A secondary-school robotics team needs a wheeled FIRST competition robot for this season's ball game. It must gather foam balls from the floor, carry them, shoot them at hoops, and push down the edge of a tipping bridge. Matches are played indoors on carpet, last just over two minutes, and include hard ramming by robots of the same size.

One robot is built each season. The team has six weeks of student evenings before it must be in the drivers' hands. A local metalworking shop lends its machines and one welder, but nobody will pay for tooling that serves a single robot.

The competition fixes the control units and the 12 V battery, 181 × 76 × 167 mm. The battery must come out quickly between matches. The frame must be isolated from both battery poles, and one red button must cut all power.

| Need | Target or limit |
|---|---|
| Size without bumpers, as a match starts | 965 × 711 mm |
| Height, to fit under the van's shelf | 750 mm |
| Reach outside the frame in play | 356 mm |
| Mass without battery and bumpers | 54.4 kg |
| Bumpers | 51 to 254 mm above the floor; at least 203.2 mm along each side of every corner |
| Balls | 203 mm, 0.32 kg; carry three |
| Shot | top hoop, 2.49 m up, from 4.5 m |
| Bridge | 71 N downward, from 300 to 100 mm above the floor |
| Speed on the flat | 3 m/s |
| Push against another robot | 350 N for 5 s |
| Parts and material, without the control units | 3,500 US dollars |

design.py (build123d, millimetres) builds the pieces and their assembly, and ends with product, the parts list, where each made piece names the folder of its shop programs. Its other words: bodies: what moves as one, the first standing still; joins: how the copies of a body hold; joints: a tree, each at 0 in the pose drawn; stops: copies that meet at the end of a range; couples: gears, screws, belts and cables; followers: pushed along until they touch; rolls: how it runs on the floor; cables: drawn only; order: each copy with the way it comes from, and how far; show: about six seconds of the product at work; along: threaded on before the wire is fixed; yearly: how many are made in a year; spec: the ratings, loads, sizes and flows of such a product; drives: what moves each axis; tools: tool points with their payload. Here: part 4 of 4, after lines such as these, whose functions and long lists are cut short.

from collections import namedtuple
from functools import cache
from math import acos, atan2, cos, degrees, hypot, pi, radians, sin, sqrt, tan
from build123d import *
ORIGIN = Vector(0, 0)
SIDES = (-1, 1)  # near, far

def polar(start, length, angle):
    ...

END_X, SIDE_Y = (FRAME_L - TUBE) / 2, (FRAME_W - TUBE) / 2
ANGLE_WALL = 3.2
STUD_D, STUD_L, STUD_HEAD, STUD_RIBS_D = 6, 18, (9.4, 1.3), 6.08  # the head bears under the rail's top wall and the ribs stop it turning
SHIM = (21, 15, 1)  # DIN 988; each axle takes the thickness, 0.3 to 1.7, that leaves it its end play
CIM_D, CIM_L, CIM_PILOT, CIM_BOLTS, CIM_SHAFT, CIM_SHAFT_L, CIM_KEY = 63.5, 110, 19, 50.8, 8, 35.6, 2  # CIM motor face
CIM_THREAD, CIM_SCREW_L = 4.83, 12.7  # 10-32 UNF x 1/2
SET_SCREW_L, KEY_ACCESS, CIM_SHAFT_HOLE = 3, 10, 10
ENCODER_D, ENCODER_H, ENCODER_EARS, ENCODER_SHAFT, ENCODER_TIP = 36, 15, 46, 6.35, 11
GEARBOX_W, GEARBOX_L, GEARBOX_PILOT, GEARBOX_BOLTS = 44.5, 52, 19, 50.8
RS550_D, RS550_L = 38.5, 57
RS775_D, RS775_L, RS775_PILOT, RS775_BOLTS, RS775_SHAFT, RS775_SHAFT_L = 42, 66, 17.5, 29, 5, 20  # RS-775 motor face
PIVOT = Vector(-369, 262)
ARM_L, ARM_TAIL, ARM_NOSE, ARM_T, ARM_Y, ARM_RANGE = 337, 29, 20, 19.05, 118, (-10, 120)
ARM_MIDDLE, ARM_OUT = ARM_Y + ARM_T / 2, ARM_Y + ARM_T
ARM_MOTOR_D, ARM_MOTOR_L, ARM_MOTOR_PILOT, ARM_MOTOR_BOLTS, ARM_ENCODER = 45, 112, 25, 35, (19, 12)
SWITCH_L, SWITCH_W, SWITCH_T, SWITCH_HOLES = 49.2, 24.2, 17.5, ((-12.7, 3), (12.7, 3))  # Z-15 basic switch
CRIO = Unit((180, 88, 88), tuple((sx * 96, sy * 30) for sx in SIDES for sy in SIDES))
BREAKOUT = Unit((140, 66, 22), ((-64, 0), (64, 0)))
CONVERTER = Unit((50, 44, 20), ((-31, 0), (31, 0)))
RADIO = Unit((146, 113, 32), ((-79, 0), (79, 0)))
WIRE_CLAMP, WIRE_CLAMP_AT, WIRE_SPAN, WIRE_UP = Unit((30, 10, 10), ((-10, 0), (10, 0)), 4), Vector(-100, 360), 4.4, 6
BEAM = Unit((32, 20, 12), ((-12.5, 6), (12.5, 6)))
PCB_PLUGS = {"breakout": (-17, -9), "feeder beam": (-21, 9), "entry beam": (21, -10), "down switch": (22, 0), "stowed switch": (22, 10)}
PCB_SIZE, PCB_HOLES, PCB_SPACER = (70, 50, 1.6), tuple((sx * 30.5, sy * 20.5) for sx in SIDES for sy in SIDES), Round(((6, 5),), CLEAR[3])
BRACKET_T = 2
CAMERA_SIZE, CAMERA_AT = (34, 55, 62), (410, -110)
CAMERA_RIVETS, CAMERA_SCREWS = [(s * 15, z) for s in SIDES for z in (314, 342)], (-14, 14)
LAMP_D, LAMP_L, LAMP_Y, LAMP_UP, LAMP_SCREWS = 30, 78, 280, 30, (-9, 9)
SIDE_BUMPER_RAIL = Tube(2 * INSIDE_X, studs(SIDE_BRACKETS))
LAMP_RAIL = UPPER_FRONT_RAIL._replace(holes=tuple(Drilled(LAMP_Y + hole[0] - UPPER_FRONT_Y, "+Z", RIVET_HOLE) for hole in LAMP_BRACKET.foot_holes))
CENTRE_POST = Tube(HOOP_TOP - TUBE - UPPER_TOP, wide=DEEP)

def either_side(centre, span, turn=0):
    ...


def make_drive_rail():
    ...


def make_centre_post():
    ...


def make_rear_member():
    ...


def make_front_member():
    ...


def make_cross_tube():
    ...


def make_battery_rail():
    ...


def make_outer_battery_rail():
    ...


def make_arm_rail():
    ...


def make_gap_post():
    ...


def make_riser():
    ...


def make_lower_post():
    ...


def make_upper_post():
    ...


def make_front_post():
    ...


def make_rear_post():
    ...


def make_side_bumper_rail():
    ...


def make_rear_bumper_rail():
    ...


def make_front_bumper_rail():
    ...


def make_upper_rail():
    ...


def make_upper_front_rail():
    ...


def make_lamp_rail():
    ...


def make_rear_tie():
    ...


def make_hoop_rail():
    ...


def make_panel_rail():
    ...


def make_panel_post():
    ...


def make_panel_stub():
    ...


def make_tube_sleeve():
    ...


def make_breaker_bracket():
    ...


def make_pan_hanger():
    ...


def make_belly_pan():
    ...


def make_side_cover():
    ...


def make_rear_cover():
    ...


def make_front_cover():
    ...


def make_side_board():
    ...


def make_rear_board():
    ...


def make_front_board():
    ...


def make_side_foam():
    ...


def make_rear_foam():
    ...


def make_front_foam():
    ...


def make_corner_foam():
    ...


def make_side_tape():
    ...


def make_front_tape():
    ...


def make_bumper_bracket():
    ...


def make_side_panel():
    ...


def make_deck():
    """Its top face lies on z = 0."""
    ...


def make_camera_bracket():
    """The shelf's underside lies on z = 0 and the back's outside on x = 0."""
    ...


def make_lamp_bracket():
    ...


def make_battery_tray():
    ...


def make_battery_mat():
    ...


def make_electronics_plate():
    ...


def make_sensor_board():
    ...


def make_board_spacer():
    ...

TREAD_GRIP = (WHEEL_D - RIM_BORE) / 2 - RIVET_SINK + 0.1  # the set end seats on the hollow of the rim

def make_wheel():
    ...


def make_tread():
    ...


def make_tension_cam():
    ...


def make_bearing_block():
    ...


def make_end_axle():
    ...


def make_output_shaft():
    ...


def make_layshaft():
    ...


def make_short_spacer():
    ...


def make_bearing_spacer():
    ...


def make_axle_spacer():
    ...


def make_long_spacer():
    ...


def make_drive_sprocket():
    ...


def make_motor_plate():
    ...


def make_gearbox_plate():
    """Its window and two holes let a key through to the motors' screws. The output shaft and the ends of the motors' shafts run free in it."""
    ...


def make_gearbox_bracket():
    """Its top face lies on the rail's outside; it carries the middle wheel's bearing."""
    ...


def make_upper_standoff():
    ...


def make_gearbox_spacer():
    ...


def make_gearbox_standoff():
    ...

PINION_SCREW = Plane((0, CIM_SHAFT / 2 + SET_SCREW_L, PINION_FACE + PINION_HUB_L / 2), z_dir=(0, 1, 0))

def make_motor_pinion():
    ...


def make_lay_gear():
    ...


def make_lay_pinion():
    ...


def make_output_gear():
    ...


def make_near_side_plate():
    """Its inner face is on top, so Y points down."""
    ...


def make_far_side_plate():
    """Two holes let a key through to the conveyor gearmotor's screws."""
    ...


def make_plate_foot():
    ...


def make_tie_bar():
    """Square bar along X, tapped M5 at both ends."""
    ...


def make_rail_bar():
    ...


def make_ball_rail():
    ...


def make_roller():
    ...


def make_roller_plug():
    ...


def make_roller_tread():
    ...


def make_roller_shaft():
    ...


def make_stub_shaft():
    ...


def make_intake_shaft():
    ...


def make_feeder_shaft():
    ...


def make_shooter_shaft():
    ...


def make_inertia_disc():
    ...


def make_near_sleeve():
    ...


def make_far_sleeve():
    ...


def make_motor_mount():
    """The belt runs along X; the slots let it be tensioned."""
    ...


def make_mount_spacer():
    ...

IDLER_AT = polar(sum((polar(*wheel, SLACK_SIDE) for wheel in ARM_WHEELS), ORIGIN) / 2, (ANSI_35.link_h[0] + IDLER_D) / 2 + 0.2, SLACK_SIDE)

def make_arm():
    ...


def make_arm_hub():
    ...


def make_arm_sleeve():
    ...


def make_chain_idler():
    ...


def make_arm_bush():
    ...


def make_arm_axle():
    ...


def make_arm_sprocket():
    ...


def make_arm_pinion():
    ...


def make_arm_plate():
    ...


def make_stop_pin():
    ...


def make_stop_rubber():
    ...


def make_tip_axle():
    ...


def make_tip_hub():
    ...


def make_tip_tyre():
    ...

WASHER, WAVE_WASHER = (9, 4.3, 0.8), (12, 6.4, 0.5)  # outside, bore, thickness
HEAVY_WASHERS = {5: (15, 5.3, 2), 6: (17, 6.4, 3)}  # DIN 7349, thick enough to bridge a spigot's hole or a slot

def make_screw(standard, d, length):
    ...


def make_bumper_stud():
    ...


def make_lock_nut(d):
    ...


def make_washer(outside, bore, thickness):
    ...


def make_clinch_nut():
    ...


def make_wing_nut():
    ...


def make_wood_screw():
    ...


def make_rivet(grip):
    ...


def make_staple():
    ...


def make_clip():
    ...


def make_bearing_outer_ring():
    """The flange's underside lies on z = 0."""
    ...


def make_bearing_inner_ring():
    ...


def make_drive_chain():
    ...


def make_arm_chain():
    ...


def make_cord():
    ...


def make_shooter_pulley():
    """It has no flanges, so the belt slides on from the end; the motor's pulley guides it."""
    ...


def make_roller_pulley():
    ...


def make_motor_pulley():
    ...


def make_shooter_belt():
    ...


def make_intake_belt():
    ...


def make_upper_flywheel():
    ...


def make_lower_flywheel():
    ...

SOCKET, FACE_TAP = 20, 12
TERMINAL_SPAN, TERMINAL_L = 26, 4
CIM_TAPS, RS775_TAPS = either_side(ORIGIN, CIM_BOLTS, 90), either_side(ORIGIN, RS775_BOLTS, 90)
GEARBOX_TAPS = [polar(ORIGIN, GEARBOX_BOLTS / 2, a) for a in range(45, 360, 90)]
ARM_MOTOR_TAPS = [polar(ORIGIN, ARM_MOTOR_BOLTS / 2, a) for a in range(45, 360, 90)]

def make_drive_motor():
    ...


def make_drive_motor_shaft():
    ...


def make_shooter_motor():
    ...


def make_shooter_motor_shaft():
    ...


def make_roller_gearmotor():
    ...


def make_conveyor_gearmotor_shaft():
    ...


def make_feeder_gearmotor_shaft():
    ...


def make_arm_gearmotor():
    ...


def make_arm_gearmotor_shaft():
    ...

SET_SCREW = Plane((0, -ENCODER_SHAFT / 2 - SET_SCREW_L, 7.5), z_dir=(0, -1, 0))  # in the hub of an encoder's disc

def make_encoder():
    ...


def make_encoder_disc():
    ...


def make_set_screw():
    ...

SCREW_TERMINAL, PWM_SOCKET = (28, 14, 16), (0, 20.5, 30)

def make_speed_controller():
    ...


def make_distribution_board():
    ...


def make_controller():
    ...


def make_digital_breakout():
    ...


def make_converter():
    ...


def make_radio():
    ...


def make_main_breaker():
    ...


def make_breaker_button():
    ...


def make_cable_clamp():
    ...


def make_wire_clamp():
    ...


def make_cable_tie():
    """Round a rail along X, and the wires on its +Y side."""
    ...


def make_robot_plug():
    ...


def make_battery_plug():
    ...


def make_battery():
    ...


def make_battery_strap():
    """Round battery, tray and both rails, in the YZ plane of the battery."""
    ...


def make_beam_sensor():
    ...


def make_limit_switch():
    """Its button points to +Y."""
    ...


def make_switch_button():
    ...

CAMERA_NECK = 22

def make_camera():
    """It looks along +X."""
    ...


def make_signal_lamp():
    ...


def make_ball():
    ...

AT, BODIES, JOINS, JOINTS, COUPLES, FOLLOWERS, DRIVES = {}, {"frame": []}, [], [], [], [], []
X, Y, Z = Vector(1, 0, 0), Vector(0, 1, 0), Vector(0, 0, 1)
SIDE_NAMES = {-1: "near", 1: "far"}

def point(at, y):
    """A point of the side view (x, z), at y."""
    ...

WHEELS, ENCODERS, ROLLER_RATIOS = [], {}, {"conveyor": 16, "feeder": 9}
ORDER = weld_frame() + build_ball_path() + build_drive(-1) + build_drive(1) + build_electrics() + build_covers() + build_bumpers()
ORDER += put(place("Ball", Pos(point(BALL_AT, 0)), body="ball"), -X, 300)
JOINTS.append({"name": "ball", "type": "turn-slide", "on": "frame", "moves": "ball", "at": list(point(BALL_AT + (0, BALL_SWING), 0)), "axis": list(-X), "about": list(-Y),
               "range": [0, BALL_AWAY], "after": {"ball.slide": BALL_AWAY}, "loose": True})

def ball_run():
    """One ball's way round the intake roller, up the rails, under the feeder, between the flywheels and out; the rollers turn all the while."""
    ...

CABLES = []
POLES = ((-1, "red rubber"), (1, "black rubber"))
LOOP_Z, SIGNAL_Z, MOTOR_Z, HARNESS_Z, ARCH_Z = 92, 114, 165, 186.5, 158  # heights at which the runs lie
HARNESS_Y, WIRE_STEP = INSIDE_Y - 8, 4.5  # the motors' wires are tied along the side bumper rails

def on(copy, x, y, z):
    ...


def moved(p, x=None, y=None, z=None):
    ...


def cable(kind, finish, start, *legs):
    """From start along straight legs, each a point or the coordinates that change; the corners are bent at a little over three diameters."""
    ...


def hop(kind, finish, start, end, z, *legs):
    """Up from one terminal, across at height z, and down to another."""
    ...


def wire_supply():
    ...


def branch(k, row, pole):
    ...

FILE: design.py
def wire_motors():
    x, y, z = SCREW_TERMINAL
    backs = (("Conveyor gearmotor-1", GEARBOX_L + RS550_L), ("Feeder gearmotor-1", GEARBOX_L + RS550_L), ("Shooter motor-2", RS775_L), ("Shooter motor-1", RS775_L),
             ("Arm gearmotor-1", ARM_MOTOR_L), *((f"Drive motor-{n}", CIM_L) for n in range(1, 5)))
    for n, (motor, length) in enumerate(backs):
        driver, row, k = f"Speed controller-{n + 1}", -1 if n < 5 else 1, n % 5
        for pole, finish in POLES:
            hop("branch", finish, branch(k, row, pole), on(driver, -x, -row * pole * y, z), LOOP_Z)
            start, end = on(driver, x, -row * pole * y, z), on(motor, pole * TERMINAL_SPAN / 2, 0, -length - TERMINAL_L)
            second = (pole + 1) // 2
            if row > 0:
                lane = (1 if end.Y > 0 else -1) * (50 - WIRE_STEP * (2 * (k % 2) + second))
                cable("branch", finish, start, dict(z=MOTOR_Z), dict(y=lane), dict(x=end.X), dict(z=end.Z), end)
            elif k < 4:
                grip = on("Wire clamp-1", pole * WIRE_SPAN / 2, 0, WIRE_UP)
                clamped = (dict(x=grip.X + 40 + 3 * pole), dict(z=grip.Z), dict(y=grip.Y)) if motor.startswith("Feeder") else ()
                cable("branch", finish, start, dict(z=HARNESS_Z + WIRE_STEP * k), dict(y=WIRE_STEP * second - HARNESS_Y), *clamped, dict(x=end.X), dict(z=end.Z), end)
            else:
                under_rail = dict(x=-150), dict(x=-185, z=end.Z), dict(x=-205, y=SIDE_Y - WIRE_STEP * second)
                cable("branch", finish, start, dict(z=HARNESS_Z), dict(y=HARNESS_Y - WIRE_STEP * second), *under_rail, dict(x=end.X), end)
        hop("signal", "white rubber", on("Digital breakout-1", 5 * n - 46 + 50 * (row < 0) - 25 * (row > 0), -22, BREAKOUT.size[2]), socket := on(driver, *PWM_SOCKET), SIGNAL_Z, dict(x=socket.X))

def wire_controls():
    grey, blue = "grey rubber", "blue rubber"

    def outlet(n, pole):
        return on("Distribution board-1", 100, 22 * (n - 1) + 3 * pole, 22)

    def header(n):
        return on("Digital breakout-1", 10 * n - 20, 22, BREAKOUT.size[2])

    def plug(name):
        return on("Sensor board-1", *PCB_PLUGS[name], PCB_SIZE[2])

    def port(x):
        return on("Radio-1", x, RADIO.size[1] / 2, RADIO.size[2] / 2)

    def camera(y, z):
        return on("Camera-1", -CAMERA_SIZE[0] / 2, y, CAMERA_NECK + z)

    def encoder_socket(body):
        return on(ENCODERS[body], 0, 11, ENCODER_H + 3)

    def through_arch(kind, finish, n, start, *legs):
        """From the far side plate's outside, under its arch, to the breakout."""
        cable(kind, finish, start, *legs, dict(x=50 + 3.6 * n), dict(z=ARCH_Z), dict(y=header(n).Y), dict(x=header(n).X), header(n))

    for pole, finish in POLES:
        hop("light", finish, outlet(2, pole), on("Controller-1", -80 + 3 * pole, 25, 59), 145)
        hop("light", finish, outlet(0, pole), on("Converter-1", 12, 6 * pole, CONVERTER.size[2]), 100, dict(y=-128 + 2 * pole), dict(x=195), dict(x=180, z=SIGNAL_Z), dict(x=135))
        hop("light", finish, branch(4, 1, pole), on("Digital breakout-1", -45, 4 * pole, BREAKOUT.size[2]), 122)
        cable("light", finish, outlet(1, pole), dict(z=250), moved(camera(12 + 3 * pole, 12), x=372, z=250), dict(z=camera(0, 12).Z), camera(12 + 3 * pole, 12))
        cable("light", finish, on("Converter-1", -12, 6 * pole, CONVERTER.size[2]), dict(z=ARCH_Z - 28), dict(x=84 + 2 * pole), dict(y=port(0).Y), dict(z=215), dict(x=port(60 + 2 * pole).X), port(60 + 2 * pole))
        through_arch("light", finish, 3 + (pole > 0), on("Signal lamp-1", -LAMP_D / 2 - 2, 0, 11 + 2 * pole), dict(y=240), dict(x=-425), dict(z=205 + 2 * pole), dict(x=-200), dict(y=150))
    hop("ribbon", grey, on("Digital breakout-1", 20, 0, BREAKOUT.size[2]), module := on("Controller-1", 0, 0, CRIO.size[2]), 150, dict(x=module.X))
    cable("network", blue, port(48), dict(z=222), dict(x=250), moved(socket := on("Controller-1", -45, -15, 59), z=222), socket)
    cable("network", blue, port(36), dict(z=232), dict(x=368), dict(y=camera(-10, 14).Y), dict(z=camera(-10, 14).Z), camera(-10, 14))
    for n, s in enumerate(SIDES):
        cable("signal", grey, encoder_socket(f"{SIDE_NAMES[s]} drive"), dict(y=s * 45), dict(x=55), dict(z=LOOP_Z), moved(header(-1 - n), z=LOOP_Z), header(-1 - n))
    through_arch("signal", grey, 0, encoder_socket("lower shooter"), dict(y=160), dict(x=30), dict(z=200))
    for n, body in ((2, "upper shooter"), (5, "feeder")):
        through_arch("signal", grey, n, encoder_socket(body), dict(y=160 + 2 * n), dict(z=200 + 2 * n))
    through_arch("signal", grey, 6, on("Arm gearmotor-1", 0, ARM_ENCODER[0] / 2, -ARM_MOTOR_L - 8), dict(z=196), dict(x=-195), dict(y=156))
    through_arch("network", grey, 1, plug("breakout"), dict(y=145), dict(z=200))
    for n, (name, y) in enumerate((("entry beam", 135), ("feeder beam", 152))):
        cable("signal", grey, on(f"Beam sensor-{n + 1}", 0, 0, BEAM.size[2]), dict(y=y), moved(plug(name), y=y), plug(name))
    for n, (name, bend) in enumerate((("stowed switch", (-230, 285)), ("down switch", (-300, 140)))):
        switch = f"Limit switch-{n + 1}"
        for pole, finish in POLES:
            start, clear = (on(switch, 3 * pole, -SWITCH_W / 2 - out, SWITCH_T / 2) for out in (0, 14))
            end = plug(name) + X * 1.27 * pole
            cable("light", finish, start, clear, point(bend, clear.Y) + Z * pole, moved(end, x=end.X - 30, y=136), moved(end, y=136), end)


wire_supply()
wire_motors()
wire_controls()


def made(material, finish):
    return {"material": material, "finish": finish}


def screw_thread(male, d, start, end):
    return {"male": male, "d": d, "pitch": {3: 0.5, 4: 0.7, CIM_THREAD: 0.794, 5: 0.8, 6: 1}[d], "from": list(start), "to": list(end)}


def bought(name, finish, material, grams, taps=(), thread=0, depth=FACE_TAP):
    """taps: holes that run down from z = 0."""
    threads = [screw_thread(False, thread, p, p - Z * depth) for p in taps]
    return {"bought": name, "finish": finish, "material": material, "grams": grams, **({"threads": threads} if threads else {})}


ALUMINIUM, SHEET, STRONG, STEEL = "aluminium 6061-T6", "aluminium 5052-H32", "aluminium 7075-T6", "steel C45"
GREEN, BLACK, SMOKE, RED = "#1c4428 paint", "#161514 paint", "#211a16 plastic", "#e0291e fabric"
CIM = "CIM motor 12 V 337 W"
RS775 = "RS-775 motor 12 V 270 W, ball bearing, 5 mm shaft"
HEX_BEARING = "flanged ball bearing FR8ZZ with 12.7 hex bore"
ENCODER = "optical quadrature encoder 5 V 360 cpr"
MAIN_BREAKER = "main circuit breaker switch 12 V 120 A with red stop button"
CONVEYOR_MOTOR, FEEDER_MOTOR = (f"planetary gearmotor {ratio}:1, 12.7 hex output, with RS-550 motor 12 V 250 W" for ratio in ROLLER_RATIOS.values())
ARM_GEARMOTOR = "planetary gearmotor 71:1, 12.7 hex output, with RS-775 motor 12 V 45 W and Hall encoder 5 V"
LIMIT_SWITCH = "basic microswitch Z-15GQ with overtravel plunger, 5 V 5 A"
DISC_THREAD, PINION_THREAD = (screw_thread(False, 3, seat.origin, seat.origin - seat.z_dir * SET_SCREW_L) for seat in (SET_SCREW, PINION_SCREW))
MADE = {
    "Drive rail": made(ALUMINIUM, GREEN),
    "Centre post": made(ALUMINIUM, GREEN),
    "Breaker bracket": made(ALUMINIUM, GREEN),
    "Rear member": made(ALUMINIUM, GREEN),
    "Front member": made(ALUMINIUM, GREEN),
    "Cross tube": made(ALUMINIUM, GREEN),
    "Battery rail": made(ALUMINIUM, GREEN),
    "Outer battery rail": made(ALUMINIUM, GREEN),
    "Arm rail": made(ALUMINIUM, GREEN),
    "Gap post": made(ALUMINIUM, GREEN),
    "Riser": made(ALUMINIUM, GREEN),
    "Lower post": made(ALUMINIUM, GREEN),
    "Upper post": made(ALUMINIUM, GREEN),
    "Front post": made(ALUMINIUM, GREEN),
    "Rear post": made(ALUMINIUM, GREEN),
    "Side bumper rail": made(ALUMINIUM, GREEN),
    "Rear bumper rail": made(ALUMINIUM, GREEN),
    "Front bumper rail": made(ALUMINIUM, GREEN),
    "Upper rail": made(ALUMINIUM, GREEN),
    "Upper front rail": made(ALUMINIUM, GREEN),
    "Lamp rail": made(ALUMINIUM, GREEN),
    "Rear tie": made(ALUMINIUM, GREEN),
    "Hoop rail": made(ALUMINIUM, GREEN),
    "Panel rail": made(ALUMINIUM, BLACK),
    "Panel post": made(ALUMINIUM, BLACK),
    "Panel stub": made(ALUMINIUM, BLACK),
    "Belly pan": made(SHEET, BLACK),
    "Side board": made("plywood", "plywood"),
    "Rear board": made("plywood", "plywood"),
    "Front board": made("plywood", "plywood"),
    "Side foam": made("foam", "#d8509a foam"),
    "Rear foam": made("foam", "#d8509a foam"),
    "Front foam": made("foam", "#d8509a foam"),
    "Corner foam": made("foam", "#d8509a foam"),
    "Side cover": made("fabric", RED),
    "Rear cover": made("fabric", RED),
    "Front cover": made("fabric", RED),
    "Side tape": made("fabric", "black fabric"),
    "Front tape": made("fabric", "black fabric"),
    "Bumper bracket": made(ALUMINIUM, BLACK),
    "Lamp bracket": made(ALUMINIUM, BLACK),
    "Side panel": made("PC", SMOKE),
    "Deck": made(SHEET, "#241d19 paint"),
    "Camera bracket": made(SHEET, "aluminium"),
    "Battery tray": made(SHEET, "aluminium"),
    "Battery mat": made("rubber", "black rubber"),
    "Electronics plate": made("PC", "#3a3a3a plastic"),
    "Sensor board": made("FR4", "green plastic"),
    "Board spacer": made("acetal (POM)", "black plastic"),
    "Short spacer": made("acetal (POM)", "black plastic"),
    "Axle spacer": made("acetal (POM)", "black plastic"),
    "Long spacer": made("acetal (POM)", "black plastic"),
    "Tip hub": made("acetal (POM)", "black plastic"),
    "Near sleeve": made("acetal (POM)", "black plastic"),
    "Far sleeve": made("acetal (POM)", "black plastic"),
    "Chain idler": made("acetal (POM)", "black plastic"),
    "Wheel": made(ALUMINIUM, "aluminium"),
    "Bearing block": made(ALUMINIUM, "aluminium"),
    "Tension cam": made(ALUMINIUM, "aluminium"),
    "Motor plate": made(ALUMINIUM, "aluminium"),
    "Gearbox plate": made(ALUMINIUM, "aluminium"),
    "Gearbox spacer": made(ALUMINIUM, "aluminium"),
    "Gearbox standoff": made(ALUMINIUM, "aluminium"),
    "Upper standoff": made(ALUMINIUM, "aluminium"),
    "Gearbox bracket": made(ALUMINIUM, BLACK),
    "Tread": made("rubber NR", "#4a4038 rubber"),
    "End axle": made(STEEL, "blackened steel"),
    "Output shaft": made(STEEL, "blackened steel"),
    "Layshaft": made(STEEL, "blackened steel"),
    "Shooter shaft": made(STEEL, "blackened steel"),
    "Arm axle": made(STEEL, "blackened steel"),
    "Tip axle": made(STEEL, "blackened steel"),
    "Inertia disc": made(STEEL, "blackened steel"),
    "Arm sprocket": made(STRONG, "aluminium"),
    "Roller shaft": made(STRONG, "aluminium"),
    "Stub shaft": made(STRONG, "aluminium"),
    "Intake shaft": made(STRONG, "aluminium"),
    "Feeder shaft": made(STRONG, "aluminium"),
    "Near side plate": made(ALUMINIUM, BLACK),
    "Far side plate": made(ALUMINIUM, BLACK),
    "Plate foot": made(ALUMINIUM, "aluminium"),
    "Rail bar": made(ALUMINIUM, "aluminium"),
    "Tie bar": made(ALUMINIUM, BLACK),
    "Motor mount": made(ALUMINIUM, "aluminium"),
    "Mount spacer": made(ALUMINIUM, "aluminium"),
    "Arm hub": made(ALUMINIUM, "aluminium"),
    "Stop pin": made(ALUMINIUM, "aluminium"),
    "Tube sleeve": made(ALUMINIUM, "aluminium"),
    "Arm sleeve": made(ALUMINIUM, "aluminium"),
    "Pan hanger": made(ALUMINIUM, "aluminium"),
    "Roller plug": made(ALUMINIUM, "aluminium"),
    "Ball rail": made("aluminium 6061-T4", "aluminium"),
    "Roller": made(ALUMINIUM, BLACK),
    "Arm": made(ALUMINIUM, BLACK),
    "Arm plate": made(ALUMINIUM, BLACK),
    "Roller tread": made("rubber NR", "#8a6238 rubber"),
    "Arm bush": made("phosphor bronze", "bronze"),
    "Stop rubber": made("rubber NR", "black rubber"),
    "Tip tyre": made("TPU", "#9dbb98 plastic"),
    "Bearing spacer": made("acetal (POM)", "black plastic"),
}
BOUGHT = {
    "Drive motor": bought(CIM, "black paint", "steel", 1245, CIM_TAPS, CIM_THREAD),
    "Drive motor shaft": bought(CIM, "steel", "steel", 22),
    "Shooter motor": bought(RS775, "zinc steel", "steel", 322, RS775_TAPS, 4),
    "Shooter motor shaft": bought(RS775, "steel", "steel", 14),
    "Conveyor gearmotor": bought(CONVEYOR_MOTOR, "aluminium", "steel", 480, GEARBOX_TAPS, 5),
    "Conveyor gearmotor shaft": bought(CONVEYOR_MOTOR, "steel", "steel", 85),
    "Feeder gearmotor": bought(FEEDER_MOTOR, "aluminium", "steel", 480, GEARBOX_TAPS, 5),
    "Feeder gearmotor shaft": bought(FEEDER_MOTOR, "steel", "steel", 70),
    "Arm gearmotor": bought(ARM_GEARMOTOR, "black paint", "steel", 760, ARM_MOTOR_TAPS, 4),
    "Arm gearmotor shaft": bought(ARM_GEARMOTOR, "steel", "steel", 115),
    "Bearing outer ring": bought(HEX_BEARING, "steel", "steel", 15),
    "Bearing inner ring": bought(HEX_BEARING, "steel", "steel", 8),
    "Encoder": bought(ENCODER, "black plastic", "PC", 16),
    "Encoder disc": {**bought(ENCODER, "aluminium", "aluminium", 3), "threads": [DISC_THREAD]},
    "Set screw": {"bought": "ISO4026 M3x3"},
    "Motor pinion": {**bought("spur gear 20 DP, 14 teeth, hardened steel, 8 keyed bore with set screw hole", "blackened steel", "steel", 21), "threads": [PINION_THREAD]},
    "Lay gear": bought("spur gear 20 DP, 48 teeth, hardened steel, 12.7 hex bore", "blackened steel", "steel", 205),
    "Lay pinion": bought("spur gear 20 DP, 20 teeth, hardened steel, 12.7 hex bore", "blackened steel", "steel", 28),
    "Output gear": bought("spur gear 20 DP, 48 teeth, hardened steel, 12.7 hex bore", "blackened steel", "steel", 205),
    "Drive sprocket": bought("hub sprocket ANSI 25, 18 teeth, 12.7 hex bore", "aluminium", "aluminium", 10),
    "Arm pinion": bought("hub sprocket ANSI 35, 10 teeth, steel, 12.7 hex bore", "blackened steel", "steel", 25),
    "Lower flywheel": bought("shooter wheel 76.2 x 25.4, urethane cast on an aluminium core, 12.7 hex bore, 10,000 rpm", "black rubber", "TPU", 130),
    "Upper flywheel": bought("shooter wheel 50.8 x 25.4, urethane cast on an aluminium core, 12.7 hex bore, 10,000 rpm", "black rubber", "TPU", 80),
    "Drive chain": bought("roller chain ANSI 25, 146 links with connecting link", "blackened steel", "steel", 125),
    "Arm chain": bought("roller chain ANSI 35, 60 links with connecting link", "blackened steel", "steel", 185),
    "Cord": bought("round urethane belt cord 4.8, weldable", "#e6d3b4 plastic", "TPU", 16),
    "Shooter belt": bought("toothed belt HTD 350-5M-9", "black rubber", "rubber", 12),
    "Intake belt": bought("toothed belt HTD 350-5M-9", "black rubber", "rubber", 12),
    "Roller pulley": bought("timing pulley HTD 5M, 18 teeth, two flanges, 12.7 hex bore", "aluminium", "aluminium", 18),
    "Shooter pulley": bought("timing pulley HTD 5M, 36 teeth, no flanges, 12.7 hex bore", "aluminium", "aluminium", 85),
    "Motor pulley": bought("timing pulley HTD 5M, 18 teeth, two flanges, press-fit bore for RS-775", "aluminium", "aluminium", 22),
    "Battery": bought("sealed lead-acid battery 12 V 18 Ah", "#2b2b2d plastic", "ABS", 5900),
    "Battery strap": bought("hook-and-loop webbing strap 25", "black fabric", "fabric", 15),
    "Battery plug": bought("two-pole power connector SB50, 120 A", "red plastic", "PC", 38),
    "Robot plug": bought("two-pole power connector SB50, 120 A", "red plastic", "PC", 38),
    "Main breaker": bought(MAIN_BREAKER, "black plastic", "bakelite", 110),
    "Main breaker button": bought(MAIN_BREAKER, "red plastic", "PA6", 1),
    "Distribution board": bought("power distribution board 12 V 120 A with fuse breakers of 10 to 40 A, 24 V and 5 V outputs", "#30343a plastic", "PC", 730),
    "Speed controller": bought("H-bridge motor driver 12 V 60 A with fan", "black plastic", "ABS", 115),
    "Controller": bought("robot controller cRIO-FRC II 24 V 20 W with three modules", "grey paint", "aluminium", 1050),
    "Digital breakout": bought("digital breakout module 12 V with 5 V 3 A output", "#2c4a8a plastic", "ABS", 120),
    "Converter": bought("DC converter 12 V to 5 V 5 A", "black paint", "aluminium", 90),
    "Radio": bought("wireless bridge radio 5 V 6 W", "black plastic", "ABS", 230),
    "Camera": bought("network camera 5 V 3 W on its stand", "white plastic", "ABS", 140, either_side(ORIGIN, 2 * CAMERA_SCREWS[1], 90), 4, -7),
    "Signal lamp": bought("amber LED signal lamp 12 V 1 W", "#d9a866 plastic", "PC", 55, either_side(ORIGIN, 2 * LAMP_SCREWS[1]), 3, -FACE_TAP),
    "Beam sensor": bought("diffuse photoelectric sensor, 100 mm, 5 V 20 mA", "black plastic", "ABS", 12),
    "Limit switch": bought(LIMIT_SWITCH, "black plastic", "bakelite", 42),
    "Tread rivet": {**bought("blind rivet 4 x 12", "aluminium", "aluminium", 0.6), "set": True},
    "Camera rivet": {**bought("blind rivet 4 x 8", "aluminium", "aluminium", 0.5), "set": True},
    "Lamp rivet": {**bought("blind rivet 4 x 10", "aluminium", "aluminium", 0.5), "set": True},
    "Limit switch button": bought(LIMIT_SWITCH, "steel", "steel", 4),
    "Washer": {"bought": "ISO7089 M4"},
    "Heavy washer M5": bought("heavy washer DIN 7349 M5", "zinc steel", "steel", 2.4),
    "Heavy washer M6": bought("heavy washer DIN 7349 M6", "zinc steel", "steel", 4.6),
    "Shim": bought("shim ring DIN 988 15 x 21", "steel", "steel", 1.3),
    "Wave washer": {"bought": "DIN137 M6"},
    "Clinch nut": {"bought": "CLINCH M4"},
    "Cable clamp": bought("twin cable clamp (cord grip) for 8 mm leads", "black plastic", "PA6", 4),
    "Wire clamp": bought("twin cable clamp (cord grip) for 3.6 mm wires", "black plastic", "PA6", 2),
    "Cable tie": bought("cable tie 4.8", "black plastic", "PA6", 1),
    "Ball": {**bought("foam basketball 203", "#f08a28 foam", "foam", 320), "prop": True},
    "Staple": bought("staple 10.6 x 10", "zinc steel", "steel", 0.15),
    "Clip": {"bought": "DIN6799 10"},
    "Wood screw": {"bought": "WOOD 4x19"},
    "Bumper stud": {**bought("self-clinching stud HFH M6 x 18", "zinc steel", "steel", 4.5), "threads": [screw_thread(True, STUD_D, Z * STUD_L, Z * SIDE_BUMPER_RAIL.wall)]},
    "Wing nut": {"bought": "DIN315 M6"},
    "Lock nut M4": {"bought": "ISO10511 M4"},
    "Lock nut M5": {"bought": "ISO7040 M5"},
    "Button screw M3x10": {"bought": "ISO7380 M3x10", "finish": "blackened steel"},
    "Button screw M3x12": {"bought": "ISO7380 M3x12", "finish": "blackened steel"},
    "Button screw M4x8": {"bought": "ISO7380 M4x8", "finish": "blackened steel"},
    "Button screw M4x10": {"bought": "ISO7380 M4x10", "finish": "blackened steel"},
    "Button screw M4x12": {"bought": "ISO7380 M4x12", "finish": "blackened steel"},
    "Button screw M4x16": {"bought": "ISO7380 M4x16", "finish": "blackened steel"},
    "Button screw M4x25": {"bought": "ISO7380 M4x25", "finish": "blackened steel"},
    "Button screw M5x10": {"bought": "ISO7380 M5x10", "finish": "blackened steel"},
    "Button screw M5x16": {"bought": "ISO7380 M5x16", "finish": "blackened steel"},
    "Button screw M5x20": {"bought": "ISO7380 M5x20", "finish": "blackened steel"},
    "Button screw M5x30": {"bought": "ISO7380 M5x30", "finish": "blackened steel"},
    "Button screw M5x35": {"bought": "ISO7380 M5x35", "finish": "blackened steel"},
    "Button screw M5x40": {"bought": "ISO7380 M5x40", "finish": "blackened steel"},
    "Button screw M5x45": {"bought": "ISO7380 M5x45", "finish": "blackened steel"},
    "Button screw M6x16": {"bought": "ISO7380 M6x16", "finish": "blackened steel"},
    "Button screw M6x20": {"bought": "ISO7380 M6x20", "finish": "blackened steel"},
    "Bright screw M4x12": {"bought": "ISO7380 M4x12", "finish": "steel"},
    "Cap screw UNF": {**bought("socket head cap screw 10-32 UNF x 1/2", "blackened steel", "steel", 3), "threads": [screw_thread(True, CIM_THREAD, Z * 0, -Z * CIM_SCREW_L)]},
    "Cap screw M5x50": {"bought": "ISO4762 M5x50", "finish": "blackened steel"},
    "Tapping screw 4.2x9.5": {"bought": "TAPPING 4.2x9.5", "finish": "blackened steel"},
}

if __name__ == "__main__":
    assembly = Compound(children=[
        *[at * make_drive_rail() for at in AT["Drive rail"]],  # Drive rail
        *[at * make_centre_post() for at in AT["Centre post"]],  # Centre post
        *[at * make_breaker_bracket() for at in AT["Breaker bracket"]],  # Breaker bracket
        *[at * make_rear_member() for at in AT["Rear member"]],  # Rear member
        *[at * make_front_member() for at in AT["Front member"]],  # Front member
        *[at * make_cross_tube() for at in AT["Cross tube"]],  # Cross tube
        *[at * make_battery_rail() for at in AT["Battery rail"]],  # Battery rail
        *[at * make_outer_battery_rail() for at in AT["Outer battery rail"]],  # Outer battery rail
        *[at * make_arm_rail() for at in AT["Arm rail"]],  # Arm rail
        *[at * make_gap_post() for at in AT["Gap post"]],  # Gap post
        *[at * make_riser() for at in AT["Riser"]],  # Riser
        *[at * make_lower_post() for at in AT["Lower post"]],  # Lower post
        *[at * make_upper_post() for at in AT["Upper post"]],  # Upper post
        *[at * make_front_post() for at in AT["Front post"]],  # Front post
        *[at * make_rear_post() for at in AT["Rear post"]],  # Rear post
        *[at * make_side_bumper_rail() for at in AT["Side bumper rail"]],  # Side bumper rail
        *[at * make_rear_bumper_rail() for at in AT["Rear bumper rail"]],  # Rear bumper rail
        *[at * make_front_bumper_rail() for at in AT["Front bumper rail"]],  # Front bumper rail
        *[at * make_upper_rail() for at in AT["Upper rail"]],  # Upper rail
        *[at * make_upper_front_rail() for at in AT["Upper front rail"]],  # Upper front rail
        *[at * make_lamp_rail() for at in AT["Lamp rail"]],  # Lamp rail
        *[at * make_rear_tie() for at in AT["Rear tie"]],  # Rear tie
        *[at * make_hoop_rail() for at in AT["Hoop rail"]],  # Hoop rail
        *[at * make_panel_rail() for at in AT["Panel rail"]],  # Panel rail
        *[at * make_panel_post() for at in AT["Panel post"]],  # Panel post
        *[at * make_panel_stub() for at in AT["Panel stub"]],  # Panel stub
        *[at * make_belly_pan() for at in AT["Belly pan"]],  # Belly pan
        *[at * make_side_board() for at in AT["Side board"]],  # Side board
        *[at * make_rear_board() for at in AT["Rear board"]],  # Rear board
        *[at * make_front_board() for at in AT["Front board"]],  # Front board
        *[at * make_side_foam() for at in AT["Side foam"]],  # Side foam
        *[at * make_rear_foam() for at in AT["Rear foam"]],  # Rear foam
        *[at * make_front_foam() for at in AT["Front foam"]],  # Front foam
        *[at * make_corner_foam() for at in AT["Corner foam"]],  # Corner foam
        *[at * make_side_cover() for at in AT["Side cover"]],  # Side cover
        *[at * make_rear_cover() for at in AT["Rear cover"]],  # Rear cover
        *[at * make_front_cover() for at in AT["Front cover"]],  # Front cover
        *[at * make_side_tape() for at in AT["Side tape"]],  # Side tape
        *[at * make_front_tape() for at in AT["Front tape"]],  # Front tape
        *[at * make_bumper_bracket() for at in AT["Bumper bracket"]],  # Bumper bracket
        *[at * make_lamp_bracket() for at in AT["Lamp bracket"]],  # Lamp bracket
        *[at * make_side_panel() for at in AT["Side panel"]],  # Side panel
        *[at * make_deck() for at in AT["Deck"]],  # Deck
        *[at * make_camera_bracket() for at in AT["Camera bracket"]],  # Camera bracket
        *[at * make_battery_tray() for at in AT["Battery tray"]],  # Battery tray
        *[at * make_battery_mat() for at in AT["Battery mat"]],  # Battery mat
        *[at * make_electronics_plate() for at in AT["Electronics plate"]],  # Electronics plate
        *[at * make_sensor_board() for at in AT["Sensor board"]],  # Sensor board
        *[at * make_board_spacer() for at in AT["Board spacer"]],  # Board spacer
        *[at * make_short_spacer() for at in AT["Short spacer"]],  # Short spacer
        *[at * make_bearing_spacer() for at in AT["Bearing spacer"]],  # Bearing spacer
        *[at * make_axle_spacer() for at in AT["Axle spacer"]],  # Axle spacer
        *[at * make_long_spacer() for at in AT["Long spacer"]],  # Long spacer
        *[at * make_tip_hub() for at in AT["Tip hub"]],  # Tip hub
        *[at * make_near_sleeve() for at in AT["Near sleeve"]],  # Near sleeve
        *[at * make_far_sleeve() for at in AT["Far sleeve"]],  # Far sleeve
        *[at * make_chain_idler() for at in AT["Chain idler"]],  # Chain idler
        *[at * make_wheel() for at in AT["Wheel"]],  # Wheel
        *[at * make_bearing_block() for at in AT["Bearing block"]],  # Bearing block
        *[at * make_tension_cam() for at in AT["Tension cam"]],  # Tension cam
        *[at * make_motor_plate() for at in AT["Motor plate"]],  # Motor plate
        *[at * make_gearbox_plate() for at in AT["Gearbox plate"]],  # Gearbox plate
        *[at * make_gearbox_spacer() for at in AT["Gearbox spacer"]],  # Gearbox spacer
        *[at * make_gearbox_standoff() for at in AT["Gearbox standoff"]],  # Gearbox standoff
        *[at * make_upper_standoff() for at in AT["Upper standoff"]],  # Upper standoff
        *[at * make_gearbox_bracket() for at in AT["Gearbox bracket"]],  # Gearbox bracket
        *[at * make_tread() for at in AT["Tread"]],  # Tread
        *[at * make_end_axle() for at in AT["End axle"]],  # End axle
        *[at * make_output_shaft() for at in AT["Output shaft"]],  # Output shaft
        *[at * make_layshaft() for at in AT["Layshaft"]],  # Layshaft
        *[at * make_shooter_shaft() for at in AT["Shooter shaft"]],  # Shooter shaft
        *[at * make_arm_axle() for at in AT["Arm axle"]],  # Arm axle
        *[at * make_tip_axle() for at in AT["Tip axle"]],  # Tip axle
        *[at * make_inertia_disc() for at in AT["Inertia disc"]],  # Inertia disc
        *[at * make_arm_sprocket() for at in AT["Arm sprocket"]],  # Arm sprocket
        *[at * make_roller_shaft() for at in AT["Roller shaft"]],  # Roller shaft
        *[at * make_stub_shaft() for at in AT["Stub shaft"]],  # Stub shaft
        *[at * make_intake_shaft() for at in AT["Intake shaft"]],  # Intake shaft
        *[at * make_feeder_shaft() for at in AT["Feeder shaft"]],  # Feeder shaft
        *[at * make_near_side_plate() for at in AT["Near side plate"]],  # Near side plate
        *[at * make_far_side_plate() for at in AT["Far side plate"]],  # Far side plate
        *[at * make_plate_foot() for at in AT["Plate foot"]],  # Plate foot
        *[at * make_rail_bar() for at in AT["Rail bar"]],  # Rail bar
        *[at * make_tie_bar() for at in AT["Tie bar"]],  # Tie bar
        *[at * make_motor_mount() for at in AT["Motor mount"]],  # Motor mount
        *[at * make_mount_spacer() for at in AT["Mount spacer"]],  # Mount spacer
        *[at * make_arm_hub() for at in AT["Arm hub"]],  # Arm hub
        *[at * make_stop_pin() for at in AT["Stop pin"]],  # Stop pin
        *[at * make_tube_sleeve() for at in AT["Tube sleeve"]],  # Tube sleeve
        *[at * make_arm_sleeve() for at in AT["Arm sleeve"]],  # Arm sleeve
        *[at * make_pan_hanger() for at in AT["Pan hanger"]],  # Pan hanger
        *[at * make_roller_plug() for at in AT["Roller plug"]],  # Roller plug
        *[at * make_ball_rail() for at in AT["Ball rail"]],  # Ball rail
        *[at * make_roller() for at in AT["Roller"]],  # Roller
        *[at * make_arm() for at in AT["Arm"]],  # Arm
        *[at * make_arm_plate() for at in AT["Arm plate"]],  # Arm plate
        *[at * make_roller_tread() for at in AT["Roller tread"]],  # Roller tread
        *[at * make_arm_bush() for at in AT["Arm bush"]],  # Arm bush
        *[at * make_stop_rubber() for at in AT["Stop rubber"]],  # Stop rubber
        *[at * make_tip_tyre() for at in AT["Tip tyre"]],  # Tip tyre
        *[at * make_drive_motor() for at in AT["Drive motor"]],  # Drive motor
        *[at * make_drive_motor_shaft() for at in AT["Drive motor shaft"]],  # Drive motor shaft
        *[at * make_shooter_motor() for at in AT["Shooter motor"]],  # Shooter motor
        *[at * make_shooter_motor_shaft() for at in AT["Shooter motor shaft"]],  # Shooter motor shaft
        *[at * make_roller_gearmotor() for at in AT["Conveyor gearmotor"]],  # Conveyor gearmotor
        *[at * make_conveyor_gearmotor_shaft() for at in AT["Conveyor gearmotor shaft"]],  # Conveyor gearmotor shaft
        *[at * make_roller_gearmotor() for at in AT["Feeder gearmotor"]],  # Feeder gearmotor
        *[at * make_feeder_gearmotor_shaft() for at in AT["Feeder gearmotor shaft"]],  # Feeder gearmotor shaft
        *[at * make_arm_gearmotor() for at in AT["Arm gearmotor"]],  # Arm gearmotor
        *[at * make_arm_gearmotor_shaft() for at in AT["Arm gearmotor shaft"]],  # Arm gearmotor shaft
        *[at * make_bearing_outer_ring() for at in AT["Bearing outer ring"]],  # Bearing outer ring
        *[at * make_bearing_inner_ring() for at in AT["Bearing inner ring"]],  # Bearing inner ring
        *[at * make_encoder() for at in AT["Encoder"]],  # Encoder
        *[at * make_encoder_disc() for at in AT["Encoder disc"]],  # Encoder disc
        *[at * make_set_screw() for at in AT["Set screw"]],  # Set screw
        *[at * make_motor_pinion() for at in AT["Motor pinion"]],  # Motor pinion
        *[at * make_lay_gear() for at in AT["Lay gear"]],  # Lay gear
        *[at * make_lay_pinion() for at in AT["Lay pinion"]],  # Lay pinion
        *[at * make_output_gear() for at in AT["Output gear"]],  # Output gear
        *[at * make_drive_sprocket() for at in AT["Drive sprocket"]],  # Drive sprocket
        *[at * make_arm_pinion() for at in AT["Arm pinion"]],  # Arm pinion
        *[at * make_lower_flywheel() for at in AT["Lower flywheel"]],  # Lower flywheel
        *[at * make_upper_flywheel() for at in AT["Upper flywheel"]],  # Upper flywheel
        *[at * make_drive_chain() for at in AT["Drive chain"]],  # Drive chain
        *[at * make_arm_chain() for at in AT["Arm chain"]],  # Arm chain
        *[at * make_cord() for at in AT["Cord"]],  # Cord
        *[at * make_shooter_belt() for at in AT["Shooter belt"]],  # Shooter belt
        *[at * make_intake_belt() for at in AT["Intake belt"]],  # Intake belt
        *[at * make_roller_pulley() for at in AT["Roller pulley"]],  # Roller pulley
        *[at * make_shooter_pulley() for at in AT["Shooter pulley"]],  # Shooter pulley
        *[at * make_motor_pulley() for at in AT["Motor pulley"]],  # Motor pulley
        *[at * make_battery() for at in AT["Battery"]],  # Battery
        *[at * make_battery_strap() for at in AT["Battery strap"]],  # Battery strap
        *[at * make_battery_plug() for at in AT["Battery plug"]],  # Battery plug
        *[at * make_robot_plug() for at in AT["Robot plug"]],  # Robot plug
        *[at * make_main_breaker() for at in AT["Main breaker"]],  # Main breaker
        *[at * make_breaker_button() for at in AT["Main breaker button"]],  # Main breaker button
        *[at * make_distribution_board() for at in AT["Distribution board"]],  # Distribution board
        *[at * make_speed_controller() for at in AT["Speed controller"]],  # Speed controller
        *[at * make_controller() for at in AT["Controller"]],  # Controller
        *[at * make_digital_breakout() for at in AT["Digital breakout"]],  # Digital breakout
        *[at * make_converter() for at in AT["Converter"]],  # Converter
        *[at * make_radio() for at in AT["Radio"]],  # Radio
        *[at * make_camera() for at in AT["Camera"]],  # Camera
        *[at * make_signal_lamp() for at in AT["Signal lamp"]],  # Signal lamp
        *[at * make_beam_sensor() for at in AT["Beam sensor"]],  # Beam sensor
        *[at * make_limit_switch() for at in AT["Limit switch"]],  # Limit switch
        *[at * make_rivet(TREAD_GRIP) for at in AT["Tread rivet"]],  # Tread rivet
        *[at * make_rivet(BRACKET_T + CENTRE_POST.wall) for at in AT["Camera rivet"]],  # Camera rivet
        *[at * make_rivet(ANGLE_WALL + LAMP_RAIL.wall) for at in AT["Lamp rivet"]],  # Lamp rivet
        *[at * make_switch_button() for at in AT["Limit switch button"]],  # Limit switch button
        *[at * make_washer(*WASHER) for at in AT["Washer"]],  # Washer
        *[at * make_washer(*HEAVY_WASHERS[5]) for at in AT["Heavy washer M5"]],  # Heavy washer M5
        *[at * make_washer(*HEAVY_WASHERS[6]) for at in AT["Heavy washer M6"]],  # Heavy washer M6
        *[at * make_washer(*SHIM) for at in AT["Shim"]],  # Shim
        *[at * make_washer(*WAVE_WASHER) for at in AT["Wave washer"]],  # Wave washer
        *[at * make_clinch_nut() for at in AT["Clinch nut"]],  # Clinch nut
        *[at * make_cable_clamp() for at in AT["Cable clamp"]],  # Cable clamp
        *[at * make_wire_clamp() for at in AT["Wire clamp"]],  # Wire clamp
        *[at * make_cable_tie() for at in AT["Cable tie"]],  # Cable tie
        *[at * make_ball() for at in AT["Ball"]],  # Ball
        *[at * make_staple() for at in AT["Staple"]],  # Staple
        *[at * make_clip() for at in AT["Clip"]],  # Clip
        *[at * make_wood_screw() for at in AT["Wood screw"]],  # Wood screw
        *[at * make_bumper_stud() for at in AT["Bumper stud"]],  # Bumper stud
        *[at * make_wing_nut() for at in AT["Wing nut"]],  # Wing nut
        *[at * make_lock_nut(4) for at in AT["Lock nut M4"]],  # Lock nut M4
        *[at * make_lock_nut(5) for at in AT["Lock nut M5"]],  # Lock nut M5
        *[at * make_screw("ISO7380", 3, 10) for at in AT["Button screw M3x10"]],  # Button screw M3x10
        *[at * make_screw("ISO7380", 3, 12) for at in AT["Button screw M3x12"]],  # Button screw M3x12
        *[at * make_screw("ISO7380", 4, 8) for at in AT["Button screw M4x8"]],  # Button screw M4x8
        *[at * make_screw("ISO7380", 4, 10) for at in AT["Button screw M4x10"]],  # Button screw M4x10
        *[at * make_screw("ISO7380", 4, 12) for at in AT["Button screw M4x12"]],  # Button screw M4x12
        *[at * make_screw("ISO7380", 4, 16) for at in AT["Button screw M4x16"]],  # Button screw M4x16
        *[at * make_screw("ISO7380", 4, 25) for at in AT["Button screw M4x25"]],  # Button screw M4x25
        *[at * make_screw("ISO7380", 5, 10) for at in AT["Button screw M5x10"]],  # Button screw M5x10
        *[at * make_screw("ISO7380", 5, 16) for at in AT["Button screw M5x16"]],  # Button screw M5x16
        *[at * make_screw("ISO7380", 5, 20) for at in AT["Button screw M5x20"]],  # Button screw M5x20
        *[at * make_screw("ISO7380", 5, 30) for at in AT["Button screw M5x30"]],  # Button screw M5x30
        *[at * make_screw("ISO7380", 5, 35) for at in AT["Button screw M5x35"]],  # Button screw M5x35
        *[at * make_screw("ISO7380", 5, 40) for at in AT["Button screw M5x40"]],  # Button screw M5x40
        *[at * make_screw("ISO7380", 5, 45) for at in AT["Button screw M5x45"]],  # Button screw M5x45
        *[at * make_screw("ISO7380", 6, 16) for at in AT["Button screw M6x16"]],  # Button screw M6x16
        *[at * make_screw("ISO7380", 6, 20) for at in AT["Button screw M6x20"]],  # Button screw M6x20
        *[at * make_screw("ISO7380", 4, 12) for at in AT["Bright screw M4x12"]],  # Bright screw M4x12
        *[at * make_screw("UNF", CIM_THREAD, CIM_SCREW_L) for at in AT["Cap screw UNF"]],  # Cap screw UNF
        *[at * make_screw("ISO4762", 5, 50) for at in AT["Cap screw M5x50"]],  # Cap screw M5x50
        *[at * make_screw("TAPPING", 4.2, 9.5) for at in AT["Tapping screw 4.2x9.5"]],  # Tapping screw 4.2x9.5
    ])

product = {
    "name": "FIRST competition robot (Rebound Rumble)",
    "yearly": 1,  # a team builds one robot a season
    "pieces": {**{name: {"folder": name.lower().replace(" ", "_"), **piece} for name, piece in MADE.items()}, **BOUGHT},
    "bodies": BODIES,
    "joins": JOINS,
    "joints": JOINTS,
    "stops": [{"joint": "bridge arm", "at": at, "between": ["Arm-1", f"Stop rubber-{k + 1}"]} for k, at in enumerate(ARM_RANGE)],
    "couples": COUPLES,
    "followers": FOLLOWERS,
    "drives": DRIVES,
    "rolls": {"along": [1, 0, 0], "wheels": WHEELS},
    "tools": [{"on": "Arm-1", "at": list(point(polar(PIVOT, ARM_L, 90), ARM_MIDDLE)), "payload_kg": 7.2}],
    # 12 V, 120 A: battery, plug, main breaker (its red button stops everything), distribution board; 6 AWG.
    # 12 V, 12 AWG, each on its own breaker: speed controllers 1 to 9, for conveyor (20 A), feeder (20 A), upper and lower shooter (40 A), bridge arm (10 A, under half its stall current),
    # near drive (two, 40 A) and far drive (two, 40 A). They brake by shorting the motor.
    # 12 V, 20 A: the digital breakout, which sends each speed controller its pulse lead and switches the signal lamp. A ribbon joins it to the controller.
    # 24 V, 1.5 A from the distribution board: the controller. 5 V, 3 A from the distribution board: the camera. Its steady 12 V output feeds the converter, whose 5 V, 5 A feed the radio.
    # 5 V, 3 A from the breakout: six encoders on four-core leads (both drives, both shooters, feeder, bridge arm), and the sensor board, which takes in two light beams and the arm's two limit switches.
    # The feeder holds the first ball under power, by its encoder. The arm slows before each end by its encoder, and is cut off when it stops short on the bridge; the switches zero it and back it up.
    # Ethernet runs from the radio to controller and camera. The driver's stop button, or loss of radio, turns every pulse off.
    # Chains, belts and rollers run open: the robot moves only on a fenced field, and is handled with the main breaker off.
    "cables": CABLES,
    "order": ORDER,
    "show": [
        {"move": {"roll": 400, "ball.slide": 400}, "seconds": 0.8},
        {"move": {"bridge arm": ARM_RANGE[1]}, "seconds": 1.2},
        {"move": {"bridge arm": 0}, "seconds": 1.2},
        {"move": {"roll": 0, "ball.slide": 0, "conveyor": -900, "lower shooter": 1500, "upper shooter": -1500}, "seconds": 1},
        *ball_run(),
    ],
    "spec": {"grams": 60000, "volts": 12},
}
